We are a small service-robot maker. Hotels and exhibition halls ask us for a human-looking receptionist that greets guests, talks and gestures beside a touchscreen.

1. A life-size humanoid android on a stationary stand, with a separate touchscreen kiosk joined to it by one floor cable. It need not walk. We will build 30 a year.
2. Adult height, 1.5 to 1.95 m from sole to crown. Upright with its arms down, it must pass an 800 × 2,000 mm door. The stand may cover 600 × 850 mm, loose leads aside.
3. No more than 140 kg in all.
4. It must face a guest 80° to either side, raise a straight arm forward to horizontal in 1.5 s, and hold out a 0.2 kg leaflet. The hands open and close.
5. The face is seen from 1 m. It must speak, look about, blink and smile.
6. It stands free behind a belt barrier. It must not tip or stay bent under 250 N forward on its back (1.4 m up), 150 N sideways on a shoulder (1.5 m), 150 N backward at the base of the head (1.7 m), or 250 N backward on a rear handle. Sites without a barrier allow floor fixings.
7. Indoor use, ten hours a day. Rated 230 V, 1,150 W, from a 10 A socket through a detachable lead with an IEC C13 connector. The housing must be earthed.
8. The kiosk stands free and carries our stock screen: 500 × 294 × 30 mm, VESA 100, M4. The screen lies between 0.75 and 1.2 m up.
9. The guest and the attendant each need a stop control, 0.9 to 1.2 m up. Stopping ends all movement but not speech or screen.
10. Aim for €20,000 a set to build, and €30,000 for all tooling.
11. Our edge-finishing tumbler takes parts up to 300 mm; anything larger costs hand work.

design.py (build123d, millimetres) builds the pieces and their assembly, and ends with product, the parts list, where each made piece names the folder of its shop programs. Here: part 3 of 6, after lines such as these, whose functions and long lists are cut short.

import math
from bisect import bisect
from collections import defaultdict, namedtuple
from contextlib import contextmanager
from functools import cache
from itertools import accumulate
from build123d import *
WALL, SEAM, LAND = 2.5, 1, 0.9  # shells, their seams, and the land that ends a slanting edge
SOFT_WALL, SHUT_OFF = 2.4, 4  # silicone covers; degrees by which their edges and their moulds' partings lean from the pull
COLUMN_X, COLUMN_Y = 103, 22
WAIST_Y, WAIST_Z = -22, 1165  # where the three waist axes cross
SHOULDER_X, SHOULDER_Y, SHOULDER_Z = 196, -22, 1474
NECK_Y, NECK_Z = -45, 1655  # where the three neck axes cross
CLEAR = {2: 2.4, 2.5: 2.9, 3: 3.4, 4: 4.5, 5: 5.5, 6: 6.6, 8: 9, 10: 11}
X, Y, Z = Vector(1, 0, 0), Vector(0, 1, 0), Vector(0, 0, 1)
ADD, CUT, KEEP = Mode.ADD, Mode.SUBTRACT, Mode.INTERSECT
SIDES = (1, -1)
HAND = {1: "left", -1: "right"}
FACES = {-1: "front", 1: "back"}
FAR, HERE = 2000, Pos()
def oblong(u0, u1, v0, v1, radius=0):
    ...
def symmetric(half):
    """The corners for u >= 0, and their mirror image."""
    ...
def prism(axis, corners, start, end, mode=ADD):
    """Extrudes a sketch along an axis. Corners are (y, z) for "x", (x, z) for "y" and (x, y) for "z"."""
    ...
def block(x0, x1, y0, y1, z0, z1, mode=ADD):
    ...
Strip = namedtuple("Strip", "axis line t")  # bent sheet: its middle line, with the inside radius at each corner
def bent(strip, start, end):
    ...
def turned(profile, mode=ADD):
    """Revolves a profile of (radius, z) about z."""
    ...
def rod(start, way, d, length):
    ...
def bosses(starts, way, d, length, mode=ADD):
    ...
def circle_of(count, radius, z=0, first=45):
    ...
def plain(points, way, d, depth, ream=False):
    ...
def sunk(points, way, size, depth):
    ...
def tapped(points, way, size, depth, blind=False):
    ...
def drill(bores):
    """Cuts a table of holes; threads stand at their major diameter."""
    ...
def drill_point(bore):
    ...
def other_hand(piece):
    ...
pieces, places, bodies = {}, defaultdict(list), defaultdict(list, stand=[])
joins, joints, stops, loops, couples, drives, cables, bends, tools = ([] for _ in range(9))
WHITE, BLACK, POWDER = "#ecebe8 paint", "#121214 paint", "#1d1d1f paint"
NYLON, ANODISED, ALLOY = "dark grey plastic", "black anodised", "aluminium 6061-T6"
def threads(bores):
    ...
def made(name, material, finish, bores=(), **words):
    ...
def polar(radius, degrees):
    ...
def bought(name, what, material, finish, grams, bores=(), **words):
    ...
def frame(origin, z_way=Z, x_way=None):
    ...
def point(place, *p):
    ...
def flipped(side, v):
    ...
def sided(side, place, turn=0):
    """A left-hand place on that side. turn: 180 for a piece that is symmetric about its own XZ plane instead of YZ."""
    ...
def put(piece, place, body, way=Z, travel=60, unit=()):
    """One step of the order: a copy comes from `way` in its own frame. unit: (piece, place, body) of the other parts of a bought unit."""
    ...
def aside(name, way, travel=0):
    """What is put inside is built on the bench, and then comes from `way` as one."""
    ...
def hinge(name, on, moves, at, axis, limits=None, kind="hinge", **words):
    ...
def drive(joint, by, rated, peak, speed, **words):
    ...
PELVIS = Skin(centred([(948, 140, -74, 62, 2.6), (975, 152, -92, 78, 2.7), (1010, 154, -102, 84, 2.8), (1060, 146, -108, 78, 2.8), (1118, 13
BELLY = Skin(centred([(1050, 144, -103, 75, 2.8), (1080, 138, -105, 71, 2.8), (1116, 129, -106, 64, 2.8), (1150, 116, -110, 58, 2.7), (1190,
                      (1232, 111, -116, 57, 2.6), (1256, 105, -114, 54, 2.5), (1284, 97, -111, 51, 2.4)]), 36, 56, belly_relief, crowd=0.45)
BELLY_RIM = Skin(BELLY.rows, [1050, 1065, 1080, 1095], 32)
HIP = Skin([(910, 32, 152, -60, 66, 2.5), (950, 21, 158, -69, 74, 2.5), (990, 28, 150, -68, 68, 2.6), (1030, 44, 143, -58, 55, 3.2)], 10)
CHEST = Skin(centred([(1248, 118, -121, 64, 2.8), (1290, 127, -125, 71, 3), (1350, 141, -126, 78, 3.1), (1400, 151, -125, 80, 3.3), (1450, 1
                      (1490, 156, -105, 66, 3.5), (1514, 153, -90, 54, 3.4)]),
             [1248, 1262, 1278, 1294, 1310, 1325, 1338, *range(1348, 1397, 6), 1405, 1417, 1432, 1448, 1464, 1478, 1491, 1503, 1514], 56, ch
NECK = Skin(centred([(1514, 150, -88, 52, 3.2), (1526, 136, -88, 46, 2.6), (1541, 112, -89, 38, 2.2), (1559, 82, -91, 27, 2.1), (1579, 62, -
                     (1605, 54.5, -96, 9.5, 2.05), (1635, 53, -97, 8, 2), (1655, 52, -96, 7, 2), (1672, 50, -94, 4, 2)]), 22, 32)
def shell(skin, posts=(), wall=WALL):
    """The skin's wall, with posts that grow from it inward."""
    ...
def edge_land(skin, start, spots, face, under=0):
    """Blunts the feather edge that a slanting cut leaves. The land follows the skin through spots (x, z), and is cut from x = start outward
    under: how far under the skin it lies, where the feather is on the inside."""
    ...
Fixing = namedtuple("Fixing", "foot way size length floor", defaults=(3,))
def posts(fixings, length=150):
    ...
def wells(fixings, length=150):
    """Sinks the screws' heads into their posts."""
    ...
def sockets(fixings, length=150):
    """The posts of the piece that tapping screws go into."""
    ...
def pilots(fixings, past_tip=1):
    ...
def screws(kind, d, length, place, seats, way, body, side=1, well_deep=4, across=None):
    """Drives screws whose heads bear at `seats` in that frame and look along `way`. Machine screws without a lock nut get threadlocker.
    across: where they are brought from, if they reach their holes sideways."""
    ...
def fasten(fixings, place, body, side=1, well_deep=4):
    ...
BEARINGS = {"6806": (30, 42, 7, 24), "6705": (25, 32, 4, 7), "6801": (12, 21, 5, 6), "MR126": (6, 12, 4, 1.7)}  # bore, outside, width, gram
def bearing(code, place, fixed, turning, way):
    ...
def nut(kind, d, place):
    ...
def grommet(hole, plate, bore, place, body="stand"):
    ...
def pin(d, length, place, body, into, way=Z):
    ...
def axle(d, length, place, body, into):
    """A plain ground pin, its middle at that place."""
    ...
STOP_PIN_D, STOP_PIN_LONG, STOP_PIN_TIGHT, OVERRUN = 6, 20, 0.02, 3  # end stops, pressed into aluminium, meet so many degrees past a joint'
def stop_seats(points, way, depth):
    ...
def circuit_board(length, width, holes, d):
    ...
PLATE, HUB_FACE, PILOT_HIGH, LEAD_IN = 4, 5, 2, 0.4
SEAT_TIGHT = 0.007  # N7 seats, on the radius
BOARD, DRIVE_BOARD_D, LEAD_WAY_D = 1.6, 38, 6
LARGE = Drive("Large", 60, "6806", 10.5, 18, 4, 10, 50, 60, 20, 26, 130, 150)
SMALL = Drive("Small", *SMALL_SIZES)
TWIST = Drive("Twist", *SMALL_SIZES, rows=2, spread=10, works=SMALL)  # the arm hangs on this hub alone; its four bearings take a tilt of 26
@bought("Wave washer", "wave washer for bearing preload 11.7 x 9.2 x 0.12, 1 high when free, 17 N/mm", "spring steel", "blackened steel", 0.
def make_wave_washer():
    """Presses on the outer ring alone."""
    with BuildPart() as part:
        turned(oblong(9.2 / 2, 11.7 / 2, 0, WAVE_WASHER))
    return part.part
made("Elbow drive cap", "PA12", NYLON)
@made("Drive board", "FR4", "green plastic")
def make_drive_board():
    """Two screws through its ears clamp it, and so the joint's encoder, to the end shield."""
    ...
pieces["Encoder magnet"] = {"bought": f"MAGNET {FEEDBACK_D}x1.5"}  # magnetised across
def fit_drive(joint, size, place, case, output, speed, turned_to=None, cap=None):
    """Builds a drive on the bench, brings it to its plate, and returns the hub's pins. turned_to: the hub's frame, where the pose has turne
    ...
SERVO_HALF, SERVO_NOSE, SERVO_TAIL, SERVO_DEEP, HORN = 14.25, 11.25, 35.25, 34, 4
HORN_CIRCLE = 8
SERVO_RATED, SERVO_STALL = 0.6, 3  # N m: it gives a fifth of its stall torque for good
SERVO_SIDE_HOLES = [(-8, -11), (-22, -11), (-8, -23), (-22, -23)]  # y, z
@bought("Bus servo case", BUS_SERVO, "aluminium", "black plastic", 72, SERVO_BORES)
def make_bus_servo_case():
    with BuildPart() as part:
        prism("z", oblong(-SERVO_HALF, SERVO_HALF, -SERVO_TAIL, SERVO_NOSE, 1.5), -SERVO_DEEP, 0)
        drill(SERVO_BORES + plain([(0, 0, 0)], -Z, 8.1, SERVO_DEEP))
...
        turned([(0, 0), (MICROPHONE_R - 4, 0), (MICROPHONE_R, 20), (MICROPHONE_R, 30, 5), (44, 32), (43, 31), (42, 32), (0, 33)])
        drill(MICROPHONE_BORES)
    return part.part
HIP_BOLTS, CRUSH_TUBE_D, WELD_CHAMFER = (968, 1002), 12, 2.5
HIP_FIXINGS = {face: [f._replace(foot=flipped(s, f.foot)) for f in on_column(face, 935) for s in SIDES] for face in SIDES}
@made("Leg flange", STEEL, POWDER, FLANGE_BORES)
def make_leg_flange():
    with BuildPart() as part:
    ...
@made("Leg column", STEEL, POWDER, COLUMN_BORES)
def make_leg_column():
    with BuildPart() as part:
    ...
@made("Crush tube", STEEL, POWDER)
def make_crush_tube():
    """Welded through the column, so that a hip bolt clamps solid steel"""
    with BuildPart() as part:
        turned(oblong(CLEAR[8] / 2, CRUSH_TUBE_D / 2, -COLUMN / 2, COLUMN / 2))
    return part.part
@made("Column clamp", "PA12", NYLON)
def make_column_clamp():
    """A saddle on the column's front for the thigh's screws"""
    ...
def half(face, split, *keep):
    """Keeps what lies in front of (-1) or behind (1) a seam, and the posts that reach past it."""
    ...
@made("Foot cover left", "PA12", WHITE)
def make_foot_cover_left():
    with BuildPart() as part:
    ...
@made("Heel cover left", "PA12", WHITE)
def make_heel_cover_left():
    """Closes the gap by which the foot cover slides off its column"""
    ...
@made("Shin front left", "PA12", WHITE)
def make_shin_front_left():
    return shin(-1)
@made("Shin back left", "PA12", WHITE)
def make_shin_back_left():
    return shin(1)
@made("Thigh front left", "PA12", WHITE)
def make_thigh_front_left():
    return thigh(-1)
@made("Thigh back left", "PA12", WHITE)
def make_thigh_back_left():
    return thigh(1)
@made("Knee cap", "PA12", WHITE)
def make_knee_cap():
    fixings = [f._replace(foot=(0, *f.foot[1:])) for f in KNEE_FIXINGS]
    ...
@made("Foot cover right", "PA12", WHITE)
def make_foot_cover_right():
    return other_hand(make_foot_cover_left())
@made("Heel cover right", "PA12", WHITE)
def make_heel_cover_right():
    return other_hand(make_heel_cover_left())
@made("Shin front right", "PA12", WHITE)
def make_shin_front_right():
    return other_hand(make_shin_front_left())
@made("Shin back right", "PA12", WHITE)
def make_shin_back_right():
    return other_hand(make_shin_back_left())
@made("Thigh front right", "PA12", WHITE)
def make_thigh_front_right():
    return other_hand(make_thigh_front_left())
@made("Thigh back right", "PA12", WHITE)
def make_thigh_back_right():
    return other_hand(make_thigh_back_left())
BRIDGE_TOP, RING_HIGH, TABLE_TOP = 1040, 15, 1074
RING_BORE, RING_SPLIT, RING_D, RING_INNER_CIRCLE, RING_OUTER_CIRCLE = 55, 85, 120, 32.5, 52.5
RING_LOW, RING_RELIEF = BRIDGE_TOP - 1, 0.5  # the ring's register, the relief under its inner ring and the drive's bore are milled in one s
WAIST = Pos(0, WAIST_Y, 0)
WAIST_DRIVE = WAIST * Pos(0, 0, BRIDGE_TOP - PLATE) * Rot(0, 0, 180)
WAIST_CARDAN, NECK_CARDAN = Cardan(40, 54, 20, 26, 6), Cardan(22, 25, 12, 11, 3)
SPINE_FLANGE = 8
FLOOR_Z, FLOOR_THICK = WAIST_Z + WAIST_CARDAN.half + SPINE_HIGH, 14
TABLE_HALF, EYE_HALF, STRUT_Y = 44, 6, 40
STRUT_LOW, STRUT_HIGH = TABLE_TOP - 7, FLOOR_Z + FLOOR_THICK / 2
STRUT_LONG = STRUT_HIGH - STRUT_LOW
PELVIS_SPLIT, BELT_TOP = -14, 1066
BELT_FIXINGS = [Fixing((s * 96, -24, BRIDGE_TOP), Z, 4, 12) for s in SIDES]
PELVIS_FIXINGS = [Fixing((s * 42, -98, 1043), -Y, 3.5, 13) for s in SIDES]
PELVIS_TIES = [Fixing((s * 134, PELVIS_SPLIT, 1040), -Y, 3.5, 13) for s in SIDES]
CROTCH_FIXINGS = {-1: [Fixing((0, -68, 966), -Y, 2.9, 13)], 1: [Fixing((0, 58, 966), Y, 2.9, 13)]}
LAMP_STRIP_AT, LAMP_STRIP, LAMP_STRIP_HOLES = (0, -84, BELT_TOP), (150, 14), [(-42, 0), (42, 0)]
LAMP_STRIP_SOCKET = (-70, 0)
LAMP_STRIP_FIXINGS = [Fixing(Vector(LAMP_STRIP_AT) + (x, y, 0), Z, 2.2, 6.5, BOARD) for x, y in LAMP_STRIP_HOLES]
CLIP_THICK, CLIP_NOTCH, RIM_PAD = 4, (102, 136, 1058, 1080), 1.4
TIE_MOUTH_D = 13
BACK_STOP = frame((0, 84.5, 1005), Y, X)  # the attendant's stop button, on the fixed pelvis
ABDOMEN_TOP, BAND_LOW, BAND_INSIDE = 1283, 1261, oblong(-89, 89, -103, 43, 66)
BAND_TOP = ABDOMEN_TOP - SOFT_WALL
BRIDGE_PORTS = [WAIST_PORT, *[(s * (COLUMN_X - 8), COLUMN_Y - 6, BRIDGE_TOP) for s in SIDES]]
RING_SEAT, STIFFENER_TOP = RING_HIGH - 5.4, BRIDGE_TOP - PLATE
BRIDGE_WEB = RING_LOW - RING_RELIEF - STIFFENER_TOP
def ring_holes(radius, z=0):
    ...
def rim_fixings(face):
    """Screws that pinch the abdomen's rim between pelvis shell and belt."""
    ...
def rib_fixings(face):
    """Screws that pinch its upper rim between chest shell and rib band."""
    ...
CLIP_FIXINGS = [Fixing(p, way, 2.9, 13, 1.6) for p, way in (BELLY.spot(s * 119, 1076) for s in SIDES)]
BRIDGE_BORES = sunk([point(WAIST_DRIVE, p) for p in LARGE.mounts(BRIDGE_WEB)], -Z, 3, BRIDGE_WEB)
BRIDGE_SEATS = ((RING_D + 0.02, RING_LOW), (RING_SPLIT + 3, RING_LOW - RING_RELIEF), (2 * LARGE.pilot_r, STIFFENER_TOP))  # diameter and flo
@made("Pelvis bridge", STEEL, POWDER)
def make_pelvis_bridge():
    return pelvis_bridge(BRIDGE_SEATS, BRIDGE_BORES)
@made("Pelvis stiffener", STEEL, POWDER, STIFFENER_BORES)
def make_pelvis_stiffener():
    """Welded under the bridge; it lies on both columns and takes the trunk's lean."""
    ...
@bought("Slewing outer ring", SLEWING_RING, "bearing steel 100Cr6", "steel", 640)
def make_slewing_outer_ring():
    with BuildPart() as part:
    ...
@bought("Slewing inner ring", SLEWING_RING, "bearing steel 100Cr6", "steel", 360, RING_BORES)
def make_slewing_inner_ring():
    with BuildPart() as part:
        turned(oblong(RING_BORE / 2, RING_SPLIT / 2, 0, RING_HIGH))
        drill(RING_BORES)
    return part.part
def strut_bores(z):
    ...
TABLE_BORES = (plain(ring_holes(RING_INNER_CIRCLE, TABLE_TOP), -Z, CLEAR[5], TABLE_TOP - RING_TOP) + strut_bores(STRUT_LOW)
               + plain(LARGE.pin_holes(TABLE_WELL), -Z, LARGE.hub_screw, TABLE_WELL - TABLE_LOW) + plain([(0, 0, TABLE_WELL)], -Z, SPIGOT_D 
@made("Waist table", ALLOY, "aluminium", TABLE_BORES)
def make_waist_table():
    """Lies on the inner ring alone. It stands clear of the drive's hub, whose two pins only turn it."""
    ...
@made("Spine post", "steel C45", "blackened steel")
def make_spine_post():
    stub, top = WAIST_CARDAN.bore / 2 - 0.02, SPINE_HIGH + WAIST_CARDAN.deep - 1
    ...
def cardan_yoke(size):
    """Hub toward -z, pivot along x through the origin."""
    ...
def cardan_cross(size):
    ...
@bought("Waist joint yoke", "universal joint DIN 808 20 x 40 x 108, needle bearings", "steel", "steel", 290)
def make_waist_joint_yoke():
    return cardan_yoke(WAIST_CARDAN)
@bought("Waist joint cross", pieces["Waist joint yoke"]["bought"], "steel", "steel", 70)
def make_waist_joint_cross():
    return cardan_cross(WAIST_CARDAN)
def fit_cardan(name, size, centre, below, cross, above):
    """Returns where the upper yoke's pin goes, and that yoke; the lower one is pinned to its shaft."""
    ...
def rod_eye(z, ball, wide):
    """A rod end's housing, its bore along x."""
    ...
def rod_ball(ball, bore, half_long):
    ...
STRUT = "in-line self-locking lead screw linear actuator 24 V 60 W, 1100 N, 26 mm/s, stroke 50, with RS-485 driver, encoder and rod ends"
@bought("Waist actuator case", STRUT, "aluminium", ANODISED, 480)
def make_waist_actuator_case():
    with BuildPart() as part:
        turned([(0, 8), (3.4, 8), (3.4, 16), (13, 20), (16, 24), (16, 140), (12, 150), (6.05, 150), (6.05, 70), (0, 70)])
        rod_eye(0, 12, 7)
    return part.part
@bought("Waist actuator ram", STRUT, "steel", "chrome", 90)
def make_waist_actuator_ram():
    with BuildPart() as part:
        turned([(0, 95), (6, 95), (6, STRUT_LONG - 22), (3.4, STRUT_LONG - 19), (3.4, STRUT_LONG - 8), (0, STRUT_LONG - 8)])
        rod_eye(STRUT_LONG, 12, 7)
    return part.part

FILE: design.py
@bought("Waist actuator ball", STRUT, "steel", "chrome", 5)
def make_waist_actuator_ball():
    return rod_ball(12, 6, EYE_HALF)


def hip_filler(face):
    """Both hip balls and the web between them."""
    crotch = CROTCH_FIXINGS[face]
    with BuildPart() as ball:
        shell(HIP, posts(HIP_FIXINGS[face][:1]))
        wells(HIP_FIXINGS[face][:1])
        web = crotch[0].foot[1] - face * 12
        add(Solid.make_box(70, WALL, 23, Plane((0, web - WALL / 2, 949))).cut(HIP.body(WALL / 2)))
        half(face, PELVIS_SPLIT, *posts(HIP_FIXINGS[face][:1]))
    with BuildPart() as part:
        add(ball.part)
        mirror(about=Plane.YZ)
        add(sockets(crotch, 12))
        pilots(crotch)
        prism("z", oblong(-52, 52, -42, 30, 10), 962, BRIDGE_TOP, CUT)  # room for the waist drive
        block(-118, 118, -100, 100, COLUMN_TOP - 1, BRIDGE_TOP, CUT)
    return part.part


@made("Hip filler front", "PA12", BLACK)
def make_hip_filler_front():
    return hip_filler(-1)


@made("Hip filler back", "PA12", BLACK)
def make_hip_filler_back():
    return hip_filler(1)


@made("Belt frame", "PA12", "white plastic")
def make_belt_frame():
    """Backs the abdomen's lower rim, and carries the lamp strip and the pelvis shells"""
    pinch = rim_fixings(1) + rim_fixings(-1) + CLIP_FIXINGS
    with BuildPart() as room:
        add(BELLY_RIM.body(SOFT_WALL + 4))
        block(-90, 90, -120, LAMP_STRIP_AT[1] + 7, BELT_TOP - 7, 1100, CUT)
        for s in SIDES:
            block(s * 90, s * 160, -32, -16, 1040, 1060, CUT)
        add(sockets(pinch, 16), mode=CUT)
    with BuildPart() as part:
        add(BELLY_RIM.body(SOFT_WALL + 0.3))
        add(room.part, mode=CUT)
        prism("y", symmetric([(160, 1052), (160, 1091), (103, 1091), (103, BELT_TOP)]), -150, 150, KEEP)
        block(-160, 160, -50, 100, BELT_TOP, 1100, CUT)
        add(posts(BELT_FIXINGS, 16))
        for f in PELVIS_FIXINGS:
            block(f.foot[0] - 6, f.foot[0] + 6, f.foot[1], f.foot[1] + 11.5, f.foot[2] - 6, BELT_TOP - 3)
        wells(BELT_FIXINGS)
        bosses([Vector(LAMP_STRIP_AT) + (*LAMP_STRIP_SOCKET, 0)], -Z, 8, 2.5, CUT)  # for the socket's pins
        pilots(pinch + PELVIS_FIXINGS, past_tip=2)
        pilots(LAMP_STRIP_FIXINGS)
    return part.part


@made("Lamp strip", "FR4", "white plastic")
def make_lamp_strip():
    return circuit_board(*LAMP_STRIP, LAMP_STRIP_HOLES, 2.7)


GLOW = "#c9cbee silicone"


def screw_ways(fixings):
    return [rod(Vector(f.foot) + f.way * 5, -f.way, f.size + 0.5, 15) for f in fixings]


def abdomen_zone(face):
    with BuildPart() as zone:
        block(-200, 200, WAIST_Y, face * 200, BELLY.rows[0][0] + 1, ABDOMEN_TOP)
    return zone.part


@cache
def abdomen_room():
    """The room inside the abdomen, less the lip by which it hangs on the rib bands."""
    with BuildPart() as lip:
        block(-200, 200, -200, 200, BAND_TOP, ABDOMEN_TOP + 10)
        prism("z", BAND_INSIDE, BAND_TOP, ABDOMEN_TOP + 10, CUT)
    return BELLY.body(SOFT_WALL).cut(lip.part)


def abdomen(face):
    """The halves are bonded into one sleeve, which is fast to pelvis and chest; the waist's full range stretches it by 15%."""
    with BuildPart() as part:
        add(BELLY.body())
        add(abdomen_room(), mode=CUT)
        add(abdomen_zone(face), mode=KEEP)
        add(screw_ways(rim_fixings(face) + rib_fixings(face) + CLIP_FIXINGS), mode=CUT)
    return part.part


@made("Abdomen front", "silicone", GLOW)
def make_abdomen_front():
    return abdomen(-1)


@made("Abdomen back", "silicone", GLOW)
def make_abdomen_back():
    return abdomen(1)


@made("Abdomen clip", "PA12", "#3c4066 paint")
def make_abdomen_clip():
    with BuildPart() as part:
        prism("z", oblong(-12, 12, -10, 10, 4), 0, CLIP_THICK)
        prism("z", oblong(-8.5, 8.5, -6.5, 6.5, 2), CLIP_FIXINGS[0].floor, CLIP_THICK, CUT)
        bosses([(0, 0, 0)], Z, CLEAR[3], CLIP_THICK, CUT)
    return part.part

def pelvis(face):
    fixings = CROTCH_FIXINGS[face] + (PELVIS_FIXINGS + PELVIS_TIES if face < 0 else [])
    mouths = [Vector(f.foot) - Y * 12 for f in PELVIS_TIES]
    rim = [f._replace(foot=f.foot - f.way * RIM_PAD, floor=f.floor + RIM_PAD) for f in rim_fixings(face)]
    with BuildPart() as part:
        shell(PELVIS, posts(fixings + rim) + (sockets(PELVIS_TIES) if face > 0 else [rod(p + Y * WALL, -Y, 17, 100) for p in mouths]))
        block(-FAR, FAR, PELVIS_SPLIT, face * FAR, 0, FAR, KEEP)
        prism("y", symmetric([(42, 955, 25), (80, 1000, 60), (126, 1029, 40), (170, 1002), (170, 1130)]), -150, 150, KEEP)
        prism("x", [(-130, 1068), (-56, 1068, 8), (-48, 1094, 10), (-18, 1114, 15), (30, 1114, 40), (100, 1085), (100, 1130), (-130, 1130)], -170, 170, CUT)
        wells(fixings + rim)
        if face > 0:
            pilots(PELVIS_TIES)
            bosses([BACK_STOP.position], -Y, 44, 2 * STOP_WALL)
            bosses([point(BACK_STOP, 0, 0, -STOP_WALL)], -Y, 38, 2 * STOP_WALL, CUT)
            bosses([BACK_STOP.position], -Y, STOP_HOLE, STOP_WALL, CUT)
        else:
            bosses(mouths, -Y, TIE_MOUTH_D, 100, CUT)
            inside, outside, low, high = CLIP_NOTCH
            for s, mouth in zip(SIDES, mouths):  # notches round the abdomen's clips; notch and mouth end in a land where they run out on the flank
                prism("y", oblong(*sorted((s * inside, s * outside)), low, high, 5), -150, -50, CUT)
                edge_land(PELVIS, s * (outside - 5), [(outside - 4, low), (outside, low + 3), (outside + LAND, low + 5), (outside + LAND, high)], -1)
                edge_land(PELVIS, mouth.X, [(s * mouth.X + 2 * LAND + x, mouth.Z + z) for x, z in (polar(TIE_MOUTH_D / 2 - LAND, a) for a in range(-90, 91, 15))], -1)
    return part.part


@made("Pelvis front", "PA12", WHITE)
def make_pelvis_front():
    return pelvis(-1)


@made("Pelvis back", "PA12", WHITE)
def make_pelvis_back():
    return pelvis(1)


def fit_waist():
    with aside("pelvis", Z, 100):
        joins.append([put("Pelvis bridge", HERE, "stand"), put("Pelvis stiffener", HERE, "stand", -Z, 90), "weld"])  # MIG, stitched
        for port in BRIDGE_PORTS:
            grommet(PORT_D, PLATE, 15, Pos(port))
        pins = fit_drive("waist yaw", LARGE, WAIST_DRIVE, "stand", "waist", 45)
        screws("Sunk", 3, 8, WAIST_DRIVE, LARGE.mounts(BRIDGE_WEB), Z, "stand")
        ring = WAIST * Pos(0, 0, RING_LOW)
        put("Slewing outer ring", ring, "stand", unit=[("Slewing inner ring", ring, "waist")])
        screws("Cap", 5, 20, ring, ring_holes(RING_OUTER_CIRCLE, RING_SEAT), Z, "stand")
        table = put("Waist table", WAIST, "waist")
        joins.extend([name, table, "press"] for name in pins)
        put("Spine post", WAIST * Pos(0, 0, TABLE_TOP), "waist")
        screws("Cap", 5, 35, WAIST, ring_holes(RING_INNER_CIRCLE, TABLE_TOP + SPINE_FLANGE), Z, "waist")
    for s in SIDES:
        screws("Cap", 8, 55, HERE, [(COLUMN_X + COLUMN / 2 + PLATE, COLUMN_Y, z) for z in HIP_BOLTS], X, "stand", s)
        for z in HIP_BOLTS:
            nut("Lock", 8, frame((s * (COLUMN_X - COLUMN / 2), COLUMN_Y, z), -X * s))
    centre = WAIST * Pos(0, 0, WAIST_Z)
    pin_place, yoke = fit_cardan("Waist", WAIST_CARDAN, centre, "waist", "waist cross", "chest")
    with aside("spine", Z, 50):
        put("Chest floor", WAIST, "chest")
        post = WAIST * Pos(0, 0, FLOOR_Z) * Rot(180, 0, 90)
        put("Spine post", post, "chest")
        screws("Cap", 5, 20, post, ring_holes(RING_INNER_CIRCLE, SPINE_FLANGE), Z, "chest")
    pin(WAIST_CARDAN.pin, WAIST_CARDAN.d, pin_place, "chest", yoke)
    hinge("waist yaw", "stand", "waist", centre.position, Z, [-30, 30])
    hinge("waist pitch", "waist", "waist cross", centre.position, X, [-10, 10])
    hinge("waist roll", "waist cross", "chest", centre.position, Y, [-16, 16])
    for s, (joint, other) in zip(SIDES, (("waist pitch", "waist roll"), ("waist roll", "waist pitch"))):
        case, ram = f"{HAND[s]} waist actuator", f"{HAND[s]} waist ram"
        low = WAIST * Pos(s * (TABLE_HALF + EYE_HALF), STRUT_Y, STRUT_LOW)
        high = low * Pos(0, 0, STRUT_LONG)
        unit = put("Waist actuator case", low, case, X * s, unit=[("Waist actuator ram", low, ram), ("Waist actuator ball", low * Rot(0, 90, 0), "waist"), ("Waist actuator ball", high * Rot(0, 90, 0), "chest")])
        for end, body in ((low, "waist"), (high, "chest")):
            screws("Cap", 6, 25, end, [(s * EYE_HALF, 0, 0)], X * s, body)
        hinge(case, "waist", case, low.position, Z, kind="ball")
        hinge(ram, case, ram, low.position, Z, [-25, 25], "slide")
        loops.append({"between": [ram, "chest"], "at": list(high.position), "axis": [1, 0, 0], "type": "ball"})
        drive(joint, unit[:2], 80, 88, 30, **{"with": other})  # both actuators, 1100 N on 40 mm, work both axes; each is listed for one


def fit_hips():
    for face, word in FACES.items():
        put(f"Hip filler {word}", HERE, "stand", Y * face, 120)
        fasten(HIP_FIXINGS[face], HERE, "stand")
    put("Belt frame", HERE, "stand", Z, 260)
    fasten(BELT_FIXINGS, HERE, "stand")
    put("Lamp strip", Pos(LAMP_STRIP_AT), "stand")
    fasten(LAMP_STRIP_FIXINGS, HERE, "stand")


def fit_abdomen():
    for face, word in FACES.items():
        put(f"Rib band {word}", HERE, "chest", Y * face, 120)
        fasten(BAND_FIXINGS[face], HERE, "chest", well_deep=50)
    joins.append([*[put(f"Abdomen {word}", HERE, "stand", Y * face, 120) for face, word in FACES.items()], "glue"])  # silicone adhesive down both seams
    bends.extend([f"Abdomen {half_}-1", f"Rib band {word}-1"] for half_ in FACES.values() for word in FACES.values())
    for f in CLIP_FIXINGS:
        put("Abdomen clip", frame(f.foot, f.way, Z.cross(f.way)), "stand")
    fasten(CLIP_FIXINGS, HERE, "stand")
    put("Pelvis front", HERE, "stand", -Y, 120)
    with aside("pelvis back", Y, 120):
        put("Pelvis back", HERE, "stand")
        fit_stop_button(BACK_STOP, STOP_WALL)
    for face in FACES:
        fasten(CROTCH_FIXINGS[face] + rim_fixings(face), HERE, "stand")
    fasten(PELVIS_FIXINGS + PELVIS_TIES, HERE, "stand")


# ---------------------------------------------------------------- chest
CHEST_SHEET, CHEST_SPLIT, CHEST_TOP = 4, -20, CHEST.rows[-1][0]
FRAME_IN = {-1: NECK_Y - SERVO_HALF, 1: 24}  # the inner faces of the two chest plates
FRAME_OUT = {face: y + face * CHEST_SHEET for face, y in FRAME_IN.items()}
MOUNT_X, MOUNT_THICK, MOUNT_LOW, FRAME_TOP = SHOULDER_X - 49, 12, 1404, 1510
MOUNT_LEVELS = (1414, 1440, 1503)
FRAME_SCREWS = [(s * x, z) for s in SIDES for x, z in ((22, STRUT_HIGH), *[(MOUNT_X - MOUNT_THICK / 2, z) for z in MOUNT_LEVELS])]
ARM_HOLE_X, ARM_HOLE_Z = 141, 1398
CHEST_FIXINGS = {face: [Fixing((x, FRAME_OUT[face], z), Y * face, 4, 8) for x, z in spots]
                 for face, spots in ((-1, ((0, 1293), (-96, 1307), (96, 1307))), (1, ((-96, 1307), (96, 1307), (-100, 1460), (100, 1460))))}
BAND_FIXINGS = {face: [Fixing((s * 32, FRAME_OUT[face], 1274), Y * face, 4, 8) for s in SIDES] for face in SIDES}
CHEST_TIES = [Fixing((s * 126, CHEST_SPLIT, 1384), Y, 3.5, 13) for s in SIDES]
COLLAR_FIXINGS = {face: [Fixing((s * 108, FRAME_OUT[face], 1504), Y * face, 3, 8) for s in SIDES] for face in SIDES}
COLLAR_TIE_SPOTS = [(0, 1490), (-27, 1501), (27, 1501)]
COLLAR_TIE = [Fixing(p - way * WALL, way, 2.9, 13, 2.5) for p, way in (CHEST.spot(*spot) for spot in COLLAR_TIE_SPOTS)]
LOOM_TIE = (126, 1448)  # x, z: the arm's loom is tied between two holes in the back plate
SPEAKER_Z, SPEAKER_DEEP = 1345, 50
SPEAKER_SCREWS = [(s * 12, SPEAKER_Z) for s in SIDES]
AMPLIFIER_AT = (-85, 1425)
AMPLIFIER_SCREWS = [(AMPLIFIER_AT[0] + s * 15, AMPLIFIER_AT[1]) for s in SIDES]
DEPTH_CAMERA_X, LENS_X, CAMERA_Z, LIGHT_SENSOR_UP, CAMERA_SEAT, BEZEL_FACE = 100, 64, 1439, 22, -108, -135
CAMERA_SCREWS = [(DEPTH_CAMERA_X, CAMERA_Z - 22.5), (DEPTH_CAMERA_X, CAMERA_Z + 22.5), (LENS_X, CAMERA_Z), (LENS_X, CAMERA_Z + 18)]
CAMERA_BRACKET_FIXINGS = [Fixing((81, FRAME_OUT[-1], z), Y, 3.5, 16, CHEST_SHEET) for z in (1412, 1474)]
BEZEL_FIXINGS = [Fixing((81, CAMERA_SEAT, z), -Y, 2.9, 13) for z in (1440, 1461)] + [Fixing((56, CAMERA_SEAT, 1398), -Y, 2.9, 13), Fixing((114, CAMERA_SEAT + 3, 1393), -Y, 2.9, 13)]
POWER_BOARD, POWER_BOARD_Z, SPACER = (150, 64), 1362, 8
POWER_BOARD_HOLES = [(a * 70, b * 27) for a in SIDES for b in SIDES]
# Each socket's x and its edge, upper or lower. All lie flat with their mouths on that edge, so that plugs and leads run along the back shell
POWER_SOCKETS = {"left actuator": (30, -1), "supply": (12, -1), "waist": (-5, -1), "lamp strip": (-17, -1), "right actuator": (-30, -1), "data": (-44, -1),
                 "left arm": (54, 1), "left shoulder": (34, 1), "neck": (16, 1), "head": (0, 1), "throat lamp": (-16, 1), "right shoulder": (-34, 1), "right arm": (-54, 1)}
SIGNAL_SOCKETS, SOCKET_HIGH, PLUG_LONG, SOCKET_PEG, SOCKET_PEG_D = ("lamp strip", "throat lamp", "data"), 4, 16, 27.7, 3  # XT60PW and Micro-Fit 3.0
POWER_BOARD_PEGS = [(-x, edge * SOCKET_PEG) for name, (x, edge) in POWER_SOCKETS.items() if name not in ("supply", *SIGNAL_SOCKETS)]
POWER_PLACE = frame((0, FRAME_OUT[1] + SPACER, POWER_BOARD_Z), Y, -X)
YAW_SERVO = frame((0, NECK_Y, 1422), Z, Y)
YAW_SERVO_SCREWS = [point(YAW_SERVO, -SERVO_HALF - CHEST_SHEET, y, z) for y, z in SERVO_SIDE_HOLES]
CRANK_RELIEFS = [(*sorted((s * 27, s * 48)), 1484, 1505) for s in SIDES]  # a neck crank swings through the breast plate here when the head is turned and bowed
STEADY_THICK = 10
STEADY_SCREWS = [(s * 16, FRAME_TOP - STEADY_THICK / 2) for s in SIDES]
NECK_BLOCK_TOP = YAW_SERVO.position.Z + 1 + STEADY_THICK
NECK_BLOCK_SCREWS = [(s * 27, NECK_BLOCK_TOP - STEADY_THICK / 2) for s in SIDES]

FLOOR_BORES = (tapped(ring_holes(RING_INNER_CIRCLE, FLOOR_Z + FLOOR_THICK), -Z, 5, FLOOR_THICK) + strut_bores(STRUT_HIGH)
               + [b for face in SIDES for b in tapped([(x, FRAME_IN[face] - WAIST_Y, z) for x, z in FRAME_SCREWS if z == STRUT_HIGH], -Y * face, 5, 9.5, True)])


@made("Chest floor", ALLOY, "aluminium", FLOOR_BORES)
def make_chest_floor():
    with BuildPart() as part:
        prism("z", oblong(-TABLE_HALF, TABLE_HALF, FRAME_IN[-1] - WAIST_Y, FRAME_IN[1] - WAIST_Y, 3), FLOOR_Z, FLOOR_Z + FLOOR_THICK)
        drill(FLOOR_BORES)
    return part.part


def on_plate(face, spots):
    return [(x, FRAME_OUT[face], z) for x, z in spots]


PLATE_BORES = {face: [b for f in CHEST_FIXINGS[face] + BAND_FIXINGS[face] + COLLAR_FIXINGS[face] for b in tapped([f.foot], -f.way, f.size, CHEST_SHEET)] for face in SIDES}
PLATE_BORES[-1] += sunk(YAW_SERVO_SCREWS, Y, 2.5, CHEST_SHEET)
PLATE_BORES[1] += tapped(on_plate(1, [(x, POWER_BOARD_Z + z) for x, z in POWER_BOARD_HOLES]), -Y, 3, CHEST_SHEET)


def chest_plate(face, windows, holes):
    low, high = sorted((FRAME_IN[face], FRAME_OUT[face]))
    with BuildPart() as part:
        prism("y", symmetric([(36, FLOOR_Z, 4), (44, 1288, 15), (104, 1300, 7), (112, MOUNT_LOW, 6), (MOUNT_X + 1, MOUNT_LOW, 2), (MOUNT_X + 1, FRAME_TOP, 2)]), low, high)
        for window in windows:
            prism("y", oblong(*window, 6), low, high, CUT)
        bosses(on_plate(face, FRAME_SCREWS), -Y * face, CLEAR[5], CHEST_SHEET, CUT)
        if holes:
            bosses(on_plate(face, holes), -Y * face, CLEAR[4], CHEST_SHEET, CUT)
        drill(PLATE_BORES[face])
    return part.part


@made("Breast plate", "aluminium 7075-T6", ANODISED, PLATE_BORES[-1])
def make_breast_plate():
    return chest_plate(-1, [(-54, 54, 1434, 1498), (-21, 21, 1419, 1450), *CRANK_RELIEFS],
                       SPEAKER_SCREWS + AMPLIFIER_SCREWS + STEADY_SCREWS + NECK_BLOCK_SCREWS + [f.foot[::2] for f in CAMERA_BRACKET_FIXINGS])


@made("Back plate", ALLOY, ANODISED, PLATE_BORES[1])
def make_back_plate():
    return chest_plate(1, [(-88, 88, 1398, 1496), (-40, 40, 1315, 1375)], [(s * LOOM_TIE[0], LOOM_TIE[1] + up * 6) for s in SIDES for up in SIDES])


PITCH_RANGE, PITCH_STOP_R, YOKE_HALF = (-30, 90), 35.5, 17  # the flanks of the shoulder yoke meet two pins in the mount
PITCH_STOP_LEAD = OVERRUN + math.degrees(math.asin((YOKE_HALF + STOP_PIN_D / 2) / PITCH_STOP_R))
PITCH_STOPS = [Vector(MOUNT_X, SHOULDER_Y, SHOULDER_Z) + (-Y * PITCH_STOP_R).rotate(Axis.X, s * PITCH_STOP_LEAD - end) for s, end in zip(SIDES, PITCH_RANGE)]
MOUNT_BORES = (sunk([(MOUNT_X, SHOULDER_Y + p.X, SHOULDER_Z + p.Y) for p in LARGE.mounts(0)], -X, 3, PLATE) + stop_seats(PITCH_STOPS, -X, MOUNT_THICK)
               + [b for face in SIDES for b in tapped([(MOUNT_X - MOUNT_THICK / 2, FRAME_IN[face], z) for z in MOUNT_LEVELS], -Y * face, 5, 9.5, True)])


def mirrored_bores(bores):
    return [b._replace(at=flipped(-1, b.at), way=flipped(-1, b.way)) for b in bores]


@made("Shoulder mount left", ALLOY, ANODISED, MOUNT_BORES)
def make_shoulder_mount_left():
    with BuildPart() as part:
        prism("x", oblong(FRAME_IN[-1], FRAME_IN[1], MOUNT_LOW, FRAME_TOP, 2), MOUNT_X - MOUNT_THICK, MOUNT_X)
        bosses([(MOUNT_X - PLATE, SHOULDER_Y, SHOULDER_Z)], -X, 2 * LARGE.r + 1, MOUNT_THICK, CUT)
        bosses([(MOUNT_X, SHOULDER_Y, SHOULDER_Z)], -X, 2 * LARGE.pilot_r, PLATE, CUT)
        drill(MOUNT_BORES)
    return part.part


@made("Shoulder mount right", ALLOY, ANODISED, mirrored_bores(MOUNT_BORES))
def make_shoulder_mount_right():
    return other_hand(make_shoulder_mount_left())


SPEAKER_BORES = tapped([(x, 0, 0) for x, _ in SPEAKER_SCREWS], Z, 4, 8)


@bought("Speaker", "closed full-range loudspeaker 75 mm, 8 ohm 15 W", "steel", "black plastic", 320, SPEAKER_BORES)
def make_speaker():
    with BuildPart() as part:
        turned([(0, 0), (25, 0), (25, 20), (38, SPEAKER_DEEP - 4), (38, SPEAKER_DEEP), (33, SPEAKER_DEEP), (10, SPEAKER_DEEP - 12), (0, SPEAKER_DEEP - 8)])
        drill(SPEAKER_BORES)
    return part.part


AMPLIFIER_BORES = tapped([(x - AMPLIFIER_AT[0], 0, 0) for x, _ in AMPLIFIER_SCREWS], Z, 4, 8)


@bought("Amplifier", "USB hub and audio amplifier module 24 V 15 W", "aluminium", "aluminium", 70, AMPLIFIER_BORES)
def make_amplifier():
    with BuildPart() as part:
        prism("z", oblong(-24, 24, -20, 20, 3), 0, 18)
        drill(AMPLIFIER_BORES)
    return part.part


DEPTH_CAMERA_BORES, CAMERA_BORES = (tapped([(0, z - CAMERA_Z, 0) for _, z in pair], Z, 3, 6) for pair in (CAMERA_SCREWS[:2], CAMERA_SCREWS[2:]))


@bought("Depth camera", "USB stereo depth camera 90 x 25 x 25", "aluminium", "black plastic", 72, DEPTH_CAMERA_BORES)
def make_depth_camera():
    with BuildPart() as part:
        with BuildSketch():
            SlotOverall(90, 25, rotation=90)
        extrude(amount=25)
        bosses([(0, y, 25) for y in (-30, -12, 16, 31)], -Z, 9, 0.8, CUT)
        drill(DEPTH_CAMERA_BORES)
    return part.part


@bought("Face camera", "USB camera module with light sensor", "ABS", "black plastic", 25, CAMERA_BORES)
def make_face_camera():
    with BuildPart() as part:
        prism("z", oblong(-10, 10, -10, 29, 6), 0, 20)
        bosses([(0, 0, 20)], Z, 15, 6.5)
        bosses([(0, LIGHT_SENSOR_UP, 20)], Z, 7, 6.5)
        drill(CAMERA_BORES)
    return part.part


@made("Camera bracket", "PA12", NYLON)
def make_camera_bracket():
    with BuildPart() as part:
        prism("y", oblong(50, 108, 1392, 1470, 6), CAMERA_SEAT, CAMERA_SEAT + 3)
        prism("x", [(CAMERA_SEAT, 1404), (FRAME_OUT[-1], 1404), (FRAME_OUT[-1], 1481), (-85, 1481), (CAMERA_SEAT, 1468)], 76, 86)
        add(sockets(BEZEL_FIXINGS[2:], 12))
        block(100, 114, CAMERA_SEAT + 3, CAMERA_SEAT + 8, 1392, 1400)
        pilots(BEZEL_FIXINGS + CAMERA_BRACKET_FIXINGS)
        bosses([(x, CAMERA_SEAT, z) for x, z in CAMERA_SCREWS], Y, CLEAR[3], 3, CUT)
    return part.part


def hatch(gap):
    """The outline of the sensor bezel's plate in the left breast."""
    return [(47 - gap, 1386 - gap, 3), (121 + gap, 1386 - gap, 10), (121 + gap, 1490 + gap, 12), (62 - gap, 1490 + gap, 6), (42 - gap, 1468, 6)]


@made("Sensor bezel", "PA12", WHITE)
def make_sensor_bezel():
    x, z = DEPTH_CAMERA_X, CAMERA_Z
    with BuildPart() as pod:
        prism("y", [(x - 17, z - 49, 16), (x + 17, z - 49, 16), (x + 17, z + 49, 16), (x - 17, z + 49, 16), (LENS_X - 14, z + 34, 12), (LENS_X - 14, z - 15, 13), (x - 17, z - 15, 6)], BEZEL_FACE, -80)
        fillet(pod.faces().sort_by(Axis.Y)[0].edges(), 2.5)
        add(CHEST.body(WALL / 2).cut(*posts(BEZEL_FIXINGS[:2])), mode=CUT)
    with BuildPart() as part:
        shell(CHEST, posts(BEZEL_FIXINGS[2:]))
        prism("y", hatch(0), -150, -70, KEEP)
        add(pod.part)
        prism("y", oblong(x - 13, x + 13, z - 45.5, z + 45.5, 12.9), BEZEL_FACE + 1.7, -70, CUT)
        prism("y", oblong(x - 8, x + 8, z - 40, z + 40, 7.9), BEZEL_FACE, -70, CUT)
        prism("y", oblong(LENS_X - 10.5, LENS_X + 10.5, z - 10.5, z + 29.5, 6), CAMERA_SEAT - 20.5, -70, CUT)
        bosses([(LENS_X, BEZEL_FACE, z)], Y, 15.6, 10, CUT)
        bosses([(LENS_X, BEZEL_FACE, z + LIGHT_SENSOR_UP)], Y, 7.6, 10, CUT)
        wells(BEZEL_FIXINGS)
    return part.part


@made("Power board", "FR4", "green plastic")
def make_power_board():
    with BuildPart() as part:
        add(circuit_board(*POWER_BOARD, POWER_BOARD_HOLES, 3.2))
        bosses([(x, y, 0) for x, y in POWER_BOARD_PEGS], Z, SOCKET_PEG_D, BOARD, CUT)
    return part.part


SPACER_BORE = tapped([(0, 0, SPACER)], -Z, 3, 6)


@bought("Board spacer", "hexagon spacer M3 x 8, male-female", "brass", "brass", 1.5, threads=[*threads(SPACER_BORE)["threads"], {"male": True, "d": 3, "pitch": 0.5, "from": [0, 0, 0], "to": [0, 0, -5]}])
def make_board_spacer():
    with BuildPart() as part:
        with BuildSketch():
            RegularPolygon(2.75, 6, major_radius=False)
        extrude(amount=SPACER)
        bosses([(0, 0, 0)], -Z, 3, 5)
        drill(SPACER_BORE)
    return part.part


def neckline(face, gap):
    """All above the collar's lower edge, which dips to a point in front."""
    return symmetric([(0, (1471 if face < 0 else 1490) + gap, 4), (48, 1491 + gap, 60), (110, 1497 + gap), (200, 1497 + gap), (200, 1540)])


GRILLE = [(x, 1359 - z) for radius, count in ((17, 7), (26, 11), (35, 13), (44, 15)) for x, z in (polar(radius, 8 + 164 * k / (count - 1)) for k in range(count))]


def rib_band(face):
    """Backs the abdomen's upper rim, and takes it along with the chest"""
    with BuildPart() as part:
        block(-120, 120, WAIST_Y + face * SEAM / 2, face * 130, BAND_LOW, BAND_TOP)
        prism("z", BAND_INSIDE, BAND_LOW, BAND_TOP, CUT)
        add(posts(BAND_FIXINGS[face], 44) + [rod(f.foot - f.way * 4, -f.way, 7, 9) for f in rib_fixings(face)])
        add(BELLY.body(SOFT_WALL + 0.1), mode=KEEP)
        wells(BAND_FIXINGS[face])
        pilots(rib_fixings(face))
    return part.part


@made("Rib band front", "PA12", "white plastic")
def make_rib_band_front():
    return rib_band(-1)


@made("Rib band back", "PA12", "white plastic")
def make_rib_band_back():
    return rib_band(1)


def chest_shell(face, inner):
    shell(CHEST, posts(CHEST_FIXINGS[face] + rib_fixings(face)) + inner)
    block(-FAR, FAR, CHEST_SPLIT, face * FAR, 0, FAR, KEEP)
    prism("y", neckline(face, -0.5), -150, 150, CUT)
    for s in SIDES:
        prism("y", oblong(*sorted((s * ARM_HOLE_X, s * 200)), ARM_HOLE_Z, 1550, 4), -150, 150, CUT)
        edge_land(CHEST, s * (ARM_HOLE_X - 4), [(ARM_HOLE_X, z) for z in range(ARM_HOLE_Z + 1, CHEST_TOP - 8, 8)], face, under=2)
    wells(CHEST_FIXINGS[face] + rib_fixings(face))


def collar_tab(tie, x, z):
    """Lies behind the collar's point, and takes one of its three screws."""
    y, root = tie.foot.Y, CHEST.y_at(x, z - 28)
    with BuildPart() as tab:
        add(CHEST.body(WALL + 0.2))
        prism("x", [(-125, z - 34), (root + 8, z - 34), (y + 8, z - 6), (y + 10, z + 5), (-125, z + 5)], x - 7, x + 7, KEEP)
        block(x - 5, x + 5, root + 1.8, root + 8, z - 31, z - 25)
    return tab.part


@made("Chest front", "PA12", WHITE)
def make_chest_front():
    with BuildPart() as part:
        chest_shell(-1, sockets(CHEST_TIES))
        prism("y", symmetric([(95, 1240), (72, 1250, 40), (30, 1277, 40)]), -150, -60, CUT)
        prism("y", hatch(0.4), -150, -70, CUT)
        bosses([(x, -150, z) for x, z in GRILLE], Y, 3.4, 40, CUT)
        add([rod(p + way * 3, -way, 4, 8) for p, way in (CHEST.spot(s * 126, 1314) for s in SIDES)], mode=CUT)
        add([collar_tab(tie, *spot) for tie, spot in zip(COLLAR_TIE, COLLAR_TIE_SPOTS)])
        pilots(COLLAR_TIE + CHEST_TIES)
    return part.part


@made("Chest back", "PA12", WHITE)
def make_chest_back():
    with BuildPart() as part:
        chest_shell(1, posts(CHEST_TIES))
        wells(CHEST_TIES)
        with BuildSketch(Plane.XZ.offset(-50)):  # vents
            with Locations((0, 1425)):
                with GridLocations(14, 0, 7, 1):
                    SlotOverall(50, 4, rotation=90)
        extrude(amount=-50, mode=CUT)
    return part.part


def fit_chest():
    front = lambda x, z, y=FRAME_OUT[-1]: frame((x, y, z), -Y, X)
    with aside("breast plate", -Y, 100):
        put("Breast plate", HERE, "chest")
        put("Speaker", front(0, SPEAKER_Z), "chest")
        put("Amplifier", front(*AMPLIFIER_AT), "chest")
        screws("Button", 4, 10, HERE, [(x, FRAME_IN[-1], z) for x, z in SPEAKER_SCREWS + AMPLIFIER_SCREWS], Y, "chest")
        with aside("cameras", -Y, 40):
            put("Camera bracket", HERE, "chest")
            put("Depth camera", front(DEPTH_CAMERA_X, CAMERA_Z, CAMERA_SEAT), "chest")
            put("Face camera", front(LENS_X, CAMERA_Z, CAMERA_SEAT), "chest")
            screws("Button", 3, 8, HERE, [(x, CAMERA_SEAT + 3, z) for x, z in CAMERA_SCREWS], Y, "chest")
        fasten(CAMERA_BRACKET_FIXINGS, HERE, "chest")
    screws("Button", 5, 12, HERE, on_plate(-1, [p for p in FRAME_SCREWS if p[1] == STRUT_HIGH]), -Y, "chest")
    fit_neck()
    for s in SIDES:
        root, yoke = arm_frames(s)[:2]
        with aside(f"{HAND[s]} shoulder mount", X * s, 100):
            mount = put(f"Shoulder mount {HAND[s]}", HERE, "chest")
            for p in PITCH_STOPS:
                axle(STOP_PIN_D, STOP_PIN_LONG, sided(s, frame(p + X * (STOP_PIN_LONG / 2 - MOUNT_THICK), X)), "chest", mount)
            fit_drive(f"{HAND[s]} shoulder pitch", LARGE, sided(s, root * PITCH_DRIVE, 90), "chest", f"{HAND[s]} yoke", 90, sided(s, yoke * PITCH_DRIVE))
            screws("Sunk", 3, 10, root * PITCH_DRIVE, LARGE.mounts(PLATE), Z, "chest", s)
    screws("Button", 5, 12, HERE, on_plate(-1, [p for p in FRAME_SCREWS if p[1] > STRUT_HIGH]), -Y, "chest")
    put("Back plate", HERE, "chest", Y)
    screws("Button", 5, 12, HERE, on_plate(1, FRAME_SCREWS), Y, "chest")
    for x, y in POWER_BOARD_HOLES:
        put("Board spacer", POWER_PLACE * Pos(x, y, -SPACER), "chest")
    put("Power board", POWER_PLACE, "chest")
    screws("Button", 3, 6, POWER_PLACE, [(x, y, BOARD) for x, y in POWER_BOARD_HOLES], Z, "chest")


def fit_chest_shells():
    for face, word in FACES.items():
        put(f"Chest {word}", HERE, "chest", Y * face, 130)
        fasten(CHEST_FIXINGS[face], HERE, "chest")
        fasten(rib_fixings(face), HERE, "chest", well_deep=25)
    fasten(CHEST_TIES, HERE, "chest")
    put("Sensor bezel", HERE, "chest", -Y)
    fasten(BEZEL_FIXINGS, HERE, "chest")


# ---------------------------------------------------------------- neck: a yaw servo under a universal joint that two cranks tilt
NECK_AXIS, NECK_HUB = Pos(0, NECK_Y, 0), 12
CARRIER_LOW, CARRIER_SHEET, TILT_X, TILT_Z, CRANK, CRANK_THICK = YAW_SERVO.position.Z + HORN + NECK_HUB, 2.5, 29, 1480, 17, 5
CARRIER_MIDDLE = TILT_X + SERVO_HALF + CARRIER_SHEET / 2
NECK_CARRIER = Strip("y", [(-CARRIER_MIDDLE, TILT_Z), *[(s * CARRIER_MIDDLE, CARRIER_LOW + CARRIER_SHEET / 2, 3) for s in (-1, 1)], (CARRIER_MIDDLE, TILT_Z)], CARRIER_SHEET)
TILT_SERVO = frame((TILT_X, SERVO_DEEP / 2, TILT_Z), Y, -X)
TILT_SERVO_SCREWS = [point(TILT_SERVO, -SERVO_HALF - CARRIER_SHEET, y, z) for y, z in SERVO_SIDE_HOLES]
STEM_FOOT, STEM_FLANGE, STEM_WALL, STEM_SPIGOT = CARRIER_LOW + CARRIER_SHEET, 2.5, 2, 16
STEM_LOW, STEM_TOP = STEM_FOOT + STEM_FLANGE, NECK_Z - NECK_CARDAN.half + NECK_CARDAN.deep
BALL_HALF = 5.5
ROD_X, ROD_Y, ROD_LONG = TILT_X - CRANK, SERVO_DEEP / 2 + HORN + CRANK_THICK + BALL_HALF, NECK_Z - TILT_Z
HEAD_PLATE_LOW, HEAD_PLATE_TOP = NECK_Z + NECK_CARDAN.half, 1686
HEAD_SCREWS = [(a * 20, b * 20) for a in SIDES for b in SIDES]  # four M4 on a 40 square
HOOD_X, HOOD_R, HOOD_LONG = 140, 45, 21  # over each shoulder joint
LAMP_BOARD, LAMP_BOARD_HOLES, LAMP_BOARD_LEADS = (46, 14), [(-19, 0), (19, 0)], (0, 4.5)
THROAT_LAMP_AT = (0, -74, CHEST_TOP)
THROAT_LAMP_FIXINGS = [Fixing(Vector(THROAT_LAMP_AT) + (x, y, 0), Z, 2.2, 6.5, BOARD) for x, y in LAMP_BOARD_HOLES]
PIVOT_THREAD, PIVOT_SHOULDER = 4.5, 3.6  # shoulder screws: pivots, and holders of soft covers
THROAT_FIXINGS = [Fixing((s * 66, -77, CHEST_TOP), Z, 2.2, PIVOT_THREAD + PIVOT_SHOULDER, PIVOT_SHOULDER) for s in SIDES]
NAPE_FIXINGS = [Fixing((s * x, y, CHEST_TOP), Z, 2.2, PIVOT_THREAD + PIVOT_SHOULDER, PIVOT_SHOULDER) for s in SIDES for x, y in ((124, -50), (80, 38))]

CARRIER_BORES = (plain(circle_of(4, HORN_CIRCLE, CARRIER_LOW), Z, CLEAR[2], CARRIER_SHEET)
                 + [b for s in SIDES for b in plain([flipped(s, p) for p in TILT_SERVO_SCREWS], -X * s, CLEAR[2.5], CARRIER_SHEET)])


@made("Neck carrier", "aluminium 5052-H32", "aluminium")
def make_neck_carrier():
    with BuildPart() as part:
        bent(NECK_CARRIER, -13, 13)
        drill(CARRIER_BORES)
    return part.part


STEM_FOOT_BORES = plain(circle_of(4, HORN_CIRCLE), Z, CLEAR[2], STEM_FLANGE) + plain([(0, -4, STEM_FLANGE + STEM_SPIGOT / 2)], Y, 3, 8)


@made("Neck stem foot", "stainless steel 303", "stainless steel")
def make_neck_stem_foot():
    r, top = NECK_CARDAN.bore / 2 - STEM_WALL - 0.03, STEM_FLANGE + STEM_SPIGOT
    with BuildPart() as part:
        turned([(0, 0), (11.5, 0), (11.5, STEM_FLANGE), (r, STEM_FLANGE), (r, top - 0.5), (r - 0.5, top), (0, top)])
        drill(STEM_FOOT_BORES)
    return part.part


STEM_BORES = plain([(0, -NECK_CARDAN.bore / 2, z) for z in (STEM_LOW + STEM_SPIGOT / 2, STEM_TOP - NECK_CARDAN.deep / 2)], Y, 3, NECK_CARDAN.bore)
STEM_BORES += plain([(0, 0, STEM_LOW)], Z, NECK_CARDAN.bore - 2 * STEM_WALL, STEM_SPIGOT + 1)
STEM_D = NECK_CARDAN.bore - 0.04


@made("Neck stem", "alloy steel 42CrMo4", "blackened steel")
def make_neck_stem():
    with BuildPart() as part:
        turned(oblong(0, STEM_D / 2, STEM_LOW, STEM_TOP))
        drill(STEM_BORES)
        drill_point(STEM_BORES[-1])
    return part.part


STEADY_BORES = tapped([(x, -SERVO_HALF, z) for x, z in STEADY_SCREWS], Y, 4, 7.5, True)


@made("Neck steady", ALLOY, "aluminium", STEADY_BORES)
def make_neck_steady():
    _, outside, width, _ = BEARINGS["6801"]
    with BuildPart() as part:
        prism("z", symmetric([(22, -SERVO_HALF, 2), (22, 14, 14)]), FRAME_TOP - STEADY_THICK, FRAME_TOP)
        bosses([(0, 0, FRAME_TOP)], -Z, outside - 2 * SEAT_TIGHT, width, CUT)
        bosses([(0, 0, FRAME_TOP)], -Z, outside - 2, STEADY_THICK, CUT)
        drill(STEADY_BORES)
    return part.part


NECK_BLOCK_BORES = tapped([(x, -SERVO_HALF, z) for x, z in NECK_BLOCK_SCREWS], Y, 4, 7.5, True)


@made("Neck block", ALLOY, "aluminium", NECK_BLOCK_BORES)
def make_neck_block():
    """Holds the stem's lower bearing; its nose passes through the breast plate."""
    _, outside, width, _ = BEARINGS["6705"]
    with BuildPart() as part:
        prism("z", symmetric([(8, -20, 6), (18, -SERVO_HALF, 6), (32, -SERVO_HALF, 1.5), (32, 20, 18)]), NECK_BLOCK_TOP - STEADY_THICK, NECK_BLOCK_TOP)
        bosses([(0, 0, NECK_BLOCK_TOP)], -Z, outside - 2 * SEAT_TIGHT, width, CUT)
        bosses([(0, 0, NECK_BLOCK_TOP)], -Z, outside - 2, STEADY_THICK, CUT)
        drill(NECK_BLOCK_BORES)
    return part.part


@made("Neck hub", ALLOY, "aluminium")
def make_neck_hub():
    return horn_hub("6705", NECK_HUB, horn_hub_bores(NECK_HUB))


CRANK_BORES = plain(circle_of(4, HORN_CIRCLE, CRANK_THICK), -Z, CLEAR[2], CRANK_THICK) + tapped([(CRANK, 0, CRANK_THICK)], -Z, 3, CRANK_THICK)


@made("Neck crank", ALLOY, "aluminium", CRANK_BORES)
def make_neck_crank():
    with BuildPart() as part:
        prism("z", [(-10, -10, 6), (8, -10, 6), (CRANK + 4, -3.5, 3), (CRANK + 4, 3.5, 3), (8, 10, 6), (-10, 10, 6)], 0, CRANK_THICK)
        drill(CRANK_BORES)
    return part.part


@bought("Neck joint yoke", "universal joint DIN 808 12 x 22 x 50", "steel", "steel", 38)
def make_neck_joint_yoke():
    return cardan_yoke(NECK_CARDAN)

@bought("Neck joint cross", pieces["Neck joint yoke"]["bought"], "steel", "steel", 12)
def make_neck_joint_cross():
    return cardan_cross(NECK_CARDAN)


@bought("Neck rod", f"tie rod with two M3 rod ends, {ROD_LONG} between centres", "steel", "blackened steel", 22)
def make_neck_rod():
    with BuildPart() as lower:
        rod_eye(0, 7, 4)
    with BuildPart() as part:
        bosses([(0, 0, 5)], Z, 3.6, ROD_LONG - 10)
        rod_eye(ROD_LONG, 7, 4)
        add(Rot(0, 0, 90) * lower.part)
    return part.part


@bought("Neck rod ball", pieces["Neck rod"]["bought"], "steel", "chrome", 1)
def make_neck_rod_ball():
    return rod_ball(7, 3, BALL_HALF)


LUG_HALF = ROD_X - BALL_HALF
HEAD_PLATE_BORES = (tapped([(x, y, HEAD_PLATE_TOP) for x, y in HEAD_SCREWS], -Z, 4, HEAD_PLATE_TOP - HEAD_PLATE_LOW) + tapped([(LUG_HALF, ROD_Y, NECK_Z)], -X, 3, 2 * LUG_HALF)
                    + plain([(NECK_CARDAN.bore / 2, 0, HEAD_PLATE_LOW - NECK_CARDAN.deep / 2)], -X, NECK_CARDAN.pin, NECK_CARDAN.bore))


@made("Head plate", ALLOY, "aluminium", HEAD_PLATE_BORES)
def make_head_plate():
    with BuildPart() as part:
        prism("z", symmetric([(26, -26, 5), (26, 26, 5), (12, ROD_Y + 6, 3)]), HEAD_PLATE_LOW, HEAD_PLATE_TOP)
        bosses([(0, 0, HEAD_PLATE_LOW)], -Z, NECK_CARDAN.bore - 0.06, NECK_CARDAN.deep - 0.5)
        prism("z", oblong(-LUG_HALF, LUG_HALF, ROD_Y - 5, ROD_Y + 6, 2), NECK_Z - 5, HEAD_PLATE_LOW)
        drill(HEAD_PLATE_BORES)
    return part.part


def fit_neck():
    yaw = fit_servo(YAW_SERVO, "chest", "neck", X)
    screws("Sunk", 2.5, 8, HERE, YAW_SERVO_SCREWS, -Y, "chest")
    lower = put("Neck block", NECK_AXIS, "chest", Z, 40)
    screws("Button", 4, 10, HERE, on_plate(-1, NECK_BLOCK_SCREWS), -Y, "chest")
    rings = bearing("6705", NECK_AXIS * Pos(0, 0, NECK_BLOCK_TOP - BEARINGS["6705"][2]), "chest", "neck", Z)
    joins.extend([[rings[0], lower, "press"], [rings[1], put("Neck hub", NECK_AXIS * Pos(0, 0, CARRIER_LOW - NECK_HUB), "neck"), "glue"]])
    put("Neck carrier", NECK_AXIS, "neck", Y)
    foot = put("Neck stem foot", NECK_AXIS * Pos(0, 0, STEM_FOOT), "neck")
    screws("Cap", 2, 20, NECK_AXIS, circle_of(4, HORN_CIRCLE, STEM_LOW), Z, "neck")
    steady = put("Neck steady", NECK_AXIS, "chest", Y)
    screws("Button", 4, 10, HERE, on_plate(-1, STEADY_SCREWS), -Y, "chest")
    rings = bearing("6801", NECK_AXIS * Pos(0, 0, FRAME_TOP - BEARINGS["6801"][2]), "chest", "neck", Z)
    stem = put("Neck stem", NECK_AXIS, "neck", Z, 80)
    joins.extend([[rings[0], steady, "press"], [rings[1], stem, "glue"]])
    pin(3, 12, NECK_AXIS * frame((0, 0, STEM_LOW + STEM_SPIGOT / 2), Y), "neck", foot)
    centre = NECK_AXIS * Pos(0, 0, NECK_Z)
    pin_place, yoke = fit_cardan("Neck", NECK_CARDAN, centre, "neck", "neck cross", "head")
    put("Head plate", NECK_AXIS, "head")
    pin(NECK_CARDAN.pin, NECK_CARDAN.d, pin_place, "head", yoke)
    hinge("neck yaw", "chest", "neck", centre.position, Z, [-65, 65])
    hinge("neck pitch", "neck", "neck cross", centre.position, X, [-30, 30])
    hinge("neck roll", "neck cross", "head", centre.position, Y, [-15, 15])
    drive("neck yaw", yaw, SERVO_RATED, SERVO_STALL, 150)
    for s, (joint, other) in zip(SIDES, (("neck pitch", "neck roll"), ("neck roll", "neck pitch"))):
        crank, link, seat = f"{HAND[s]} neck crank", f"{HAND[s]} neck rod", NECK_AXIS * TILT_SERVO
        servo = fit_servo(sided(s, seat), "neck", crank, Z)
        screws("Button", 2.5, 6, NECK_AXIS, TILT_SERVO_SCREWS, X, "neck", s)
        put("Neck crank", sided(s, seat * Pos(0, 0, HORN), 180), crank)
        screws("Cap", 2, 8, seat, circle_of(4, HORN_CIRCLE, HORN + CRANK_THICK), Z, crank, s)
        low = NECK_AXIS * Pos(s * ROD_X, ROD_Y, TILT_Z)
        high = low * Pos(0, 0, ROD_LONG)
        put("Neck rod", low, link, Y, unit=[("Neck rod ball", low * Rot(90, 0, 0), crank), ("Neck rod ball", high * Rot(0, 90, 0), "head")])
        screws("Button", 3, 16, low, [(0, BALL_HALF, 0)], Y, crank)
        screws("Button", 3, 16, high, [(s * BALL_HALF, 0, 0)], X * s, "head")
        hinge(crank, "neck", crank, sided(s, seat).position, Y * s)
        hinge(link, crank, link, low.position, Z, kind="ball")
        loops.append({"between": [link, "head"], "at": list(high.position), "axis": [1, 0, 0], "type": "ball"})
        drive(joint, servo, round(2 * SERVO_RATED * (ROD_Y if s > 0 else ROD_X) / CRANK, 1), 4, 150, **{"with": other})  # both servos work both axes, and full roll leaves 25 of pitch


def collar(face):
    """The black yoke over the shoulders, with a deck for the soft neck covers and a hood over each shoulder joint."""
    on_deck = [f for f in THROAT_FIXINGS + NAPE_FIXINGS + THROAT_LAMP_FIXINGS if (Vector(f.foot).Y - CHEST_SPLIT) * face > 0]
    with BuildPart() as room:
        add(CHEST.body(WALL))
        block(-200, 200, -150, 150, CHEST_TOP - 3, 1550, CUT)
        add(posts(COLLAR_FIXINGS[face]) + sockets(on_deck, 9), mode=CUT)
    with BuildPart() as part:
        add(CHEST.body())
        add(room.part, mode=CUT)
        prism("y", neckline(face, 0), -150, 150, KEEP)
        for s in SIDES:
            block(s * 130, s * 200, FRAME_OUT[-1] - 4, FRAME_OUT[1] + 4, 1480, CHEST_TOP - 3, CUT)
            add(rod((s * HOOD_X, SHOULDER_Y, SHOULDER_Z), X * s, 2 * (HOOD_R + WALL), HOOD_LONG).split(Plane.XY.offset(CHEST_TOP - 3)))
            bosses([(s * (MOUNT_X - 1), SHOULDER_Y, SHOULDER_Z)], X * s, 2 * HOOD_R, 30, CUT)
        block(-FAR, FAR, CHEST_SPLIT, face * FAR, 0, FAR, KEEP)
        prism("z", oblong(-60, 60, -64, 26, 20), 1505, 1530, CUT)
        wells(COLLAR_FIXINGS[face] + COLLAR_TIE * (face < 0))
        pilots(on_deck)
    return part.part


@made("Collar front", "PA12", BLACK)
def make_collar_front():
    return collar(-1)


@made("Collar back", "PA12", BLACK)
def make_collar_back():
    return collar(1)


UNDER_JAW = [(-160, 1596), (-116, 1604), (-78, 1636, 40), (-54, 1670, 30), (30, 1692), (30, 1500), (-160, 1500)]  # y, z: all below the head's edge
NECK_TOP = [(-120, 1604), (-96, 1612), (-68, 1632, 30), (-46, 1662, 20), (20, 1670), (80, 1670), (80, CHEST_TOP), (-120, CHEST_TOP)]
THROAT_HALF, THROAT_KNEE = 44, 1542  # where the throat's edge turns upward


def throat_opening(gap):
    with BuildPart() as zone:
        prism("y", symmetric([(95 + gap, 1505), (94 + gap, 1520), (THROAT_HALF + gap, THROAT_KNEE, 22), (THROAT_HALF - 1 + gap, 1700)]), -150, -50)
    return zone.part


def neck_zone(front):
    with BuildPart() as zone:
        prism("x", NECK_TOP, 0.3 - HOOD_X, HOOD_X - 0.3)
        add(throat_opening(0 if front else 0.3), mode=KEEP if front else CUT)
    return zone.part


def neck_cover(fixings, front):
    with BuildPart() as part:
        shell(NECK, posts(fixings, 40), SOFT_WALL)
        add(neck_zone(front), mode=KEEP)
        wells(fixings, 60)
    return part.part


@made("Throat", "silicone", GLOW)
def make_throat():
    return neck_cover(THROAT_FIXINGS, True)


@made("Nape", "silicone", "#1c1c1f silicone")
def make_nape():
    return neck_cover(NAPE_FIXINGS, False)
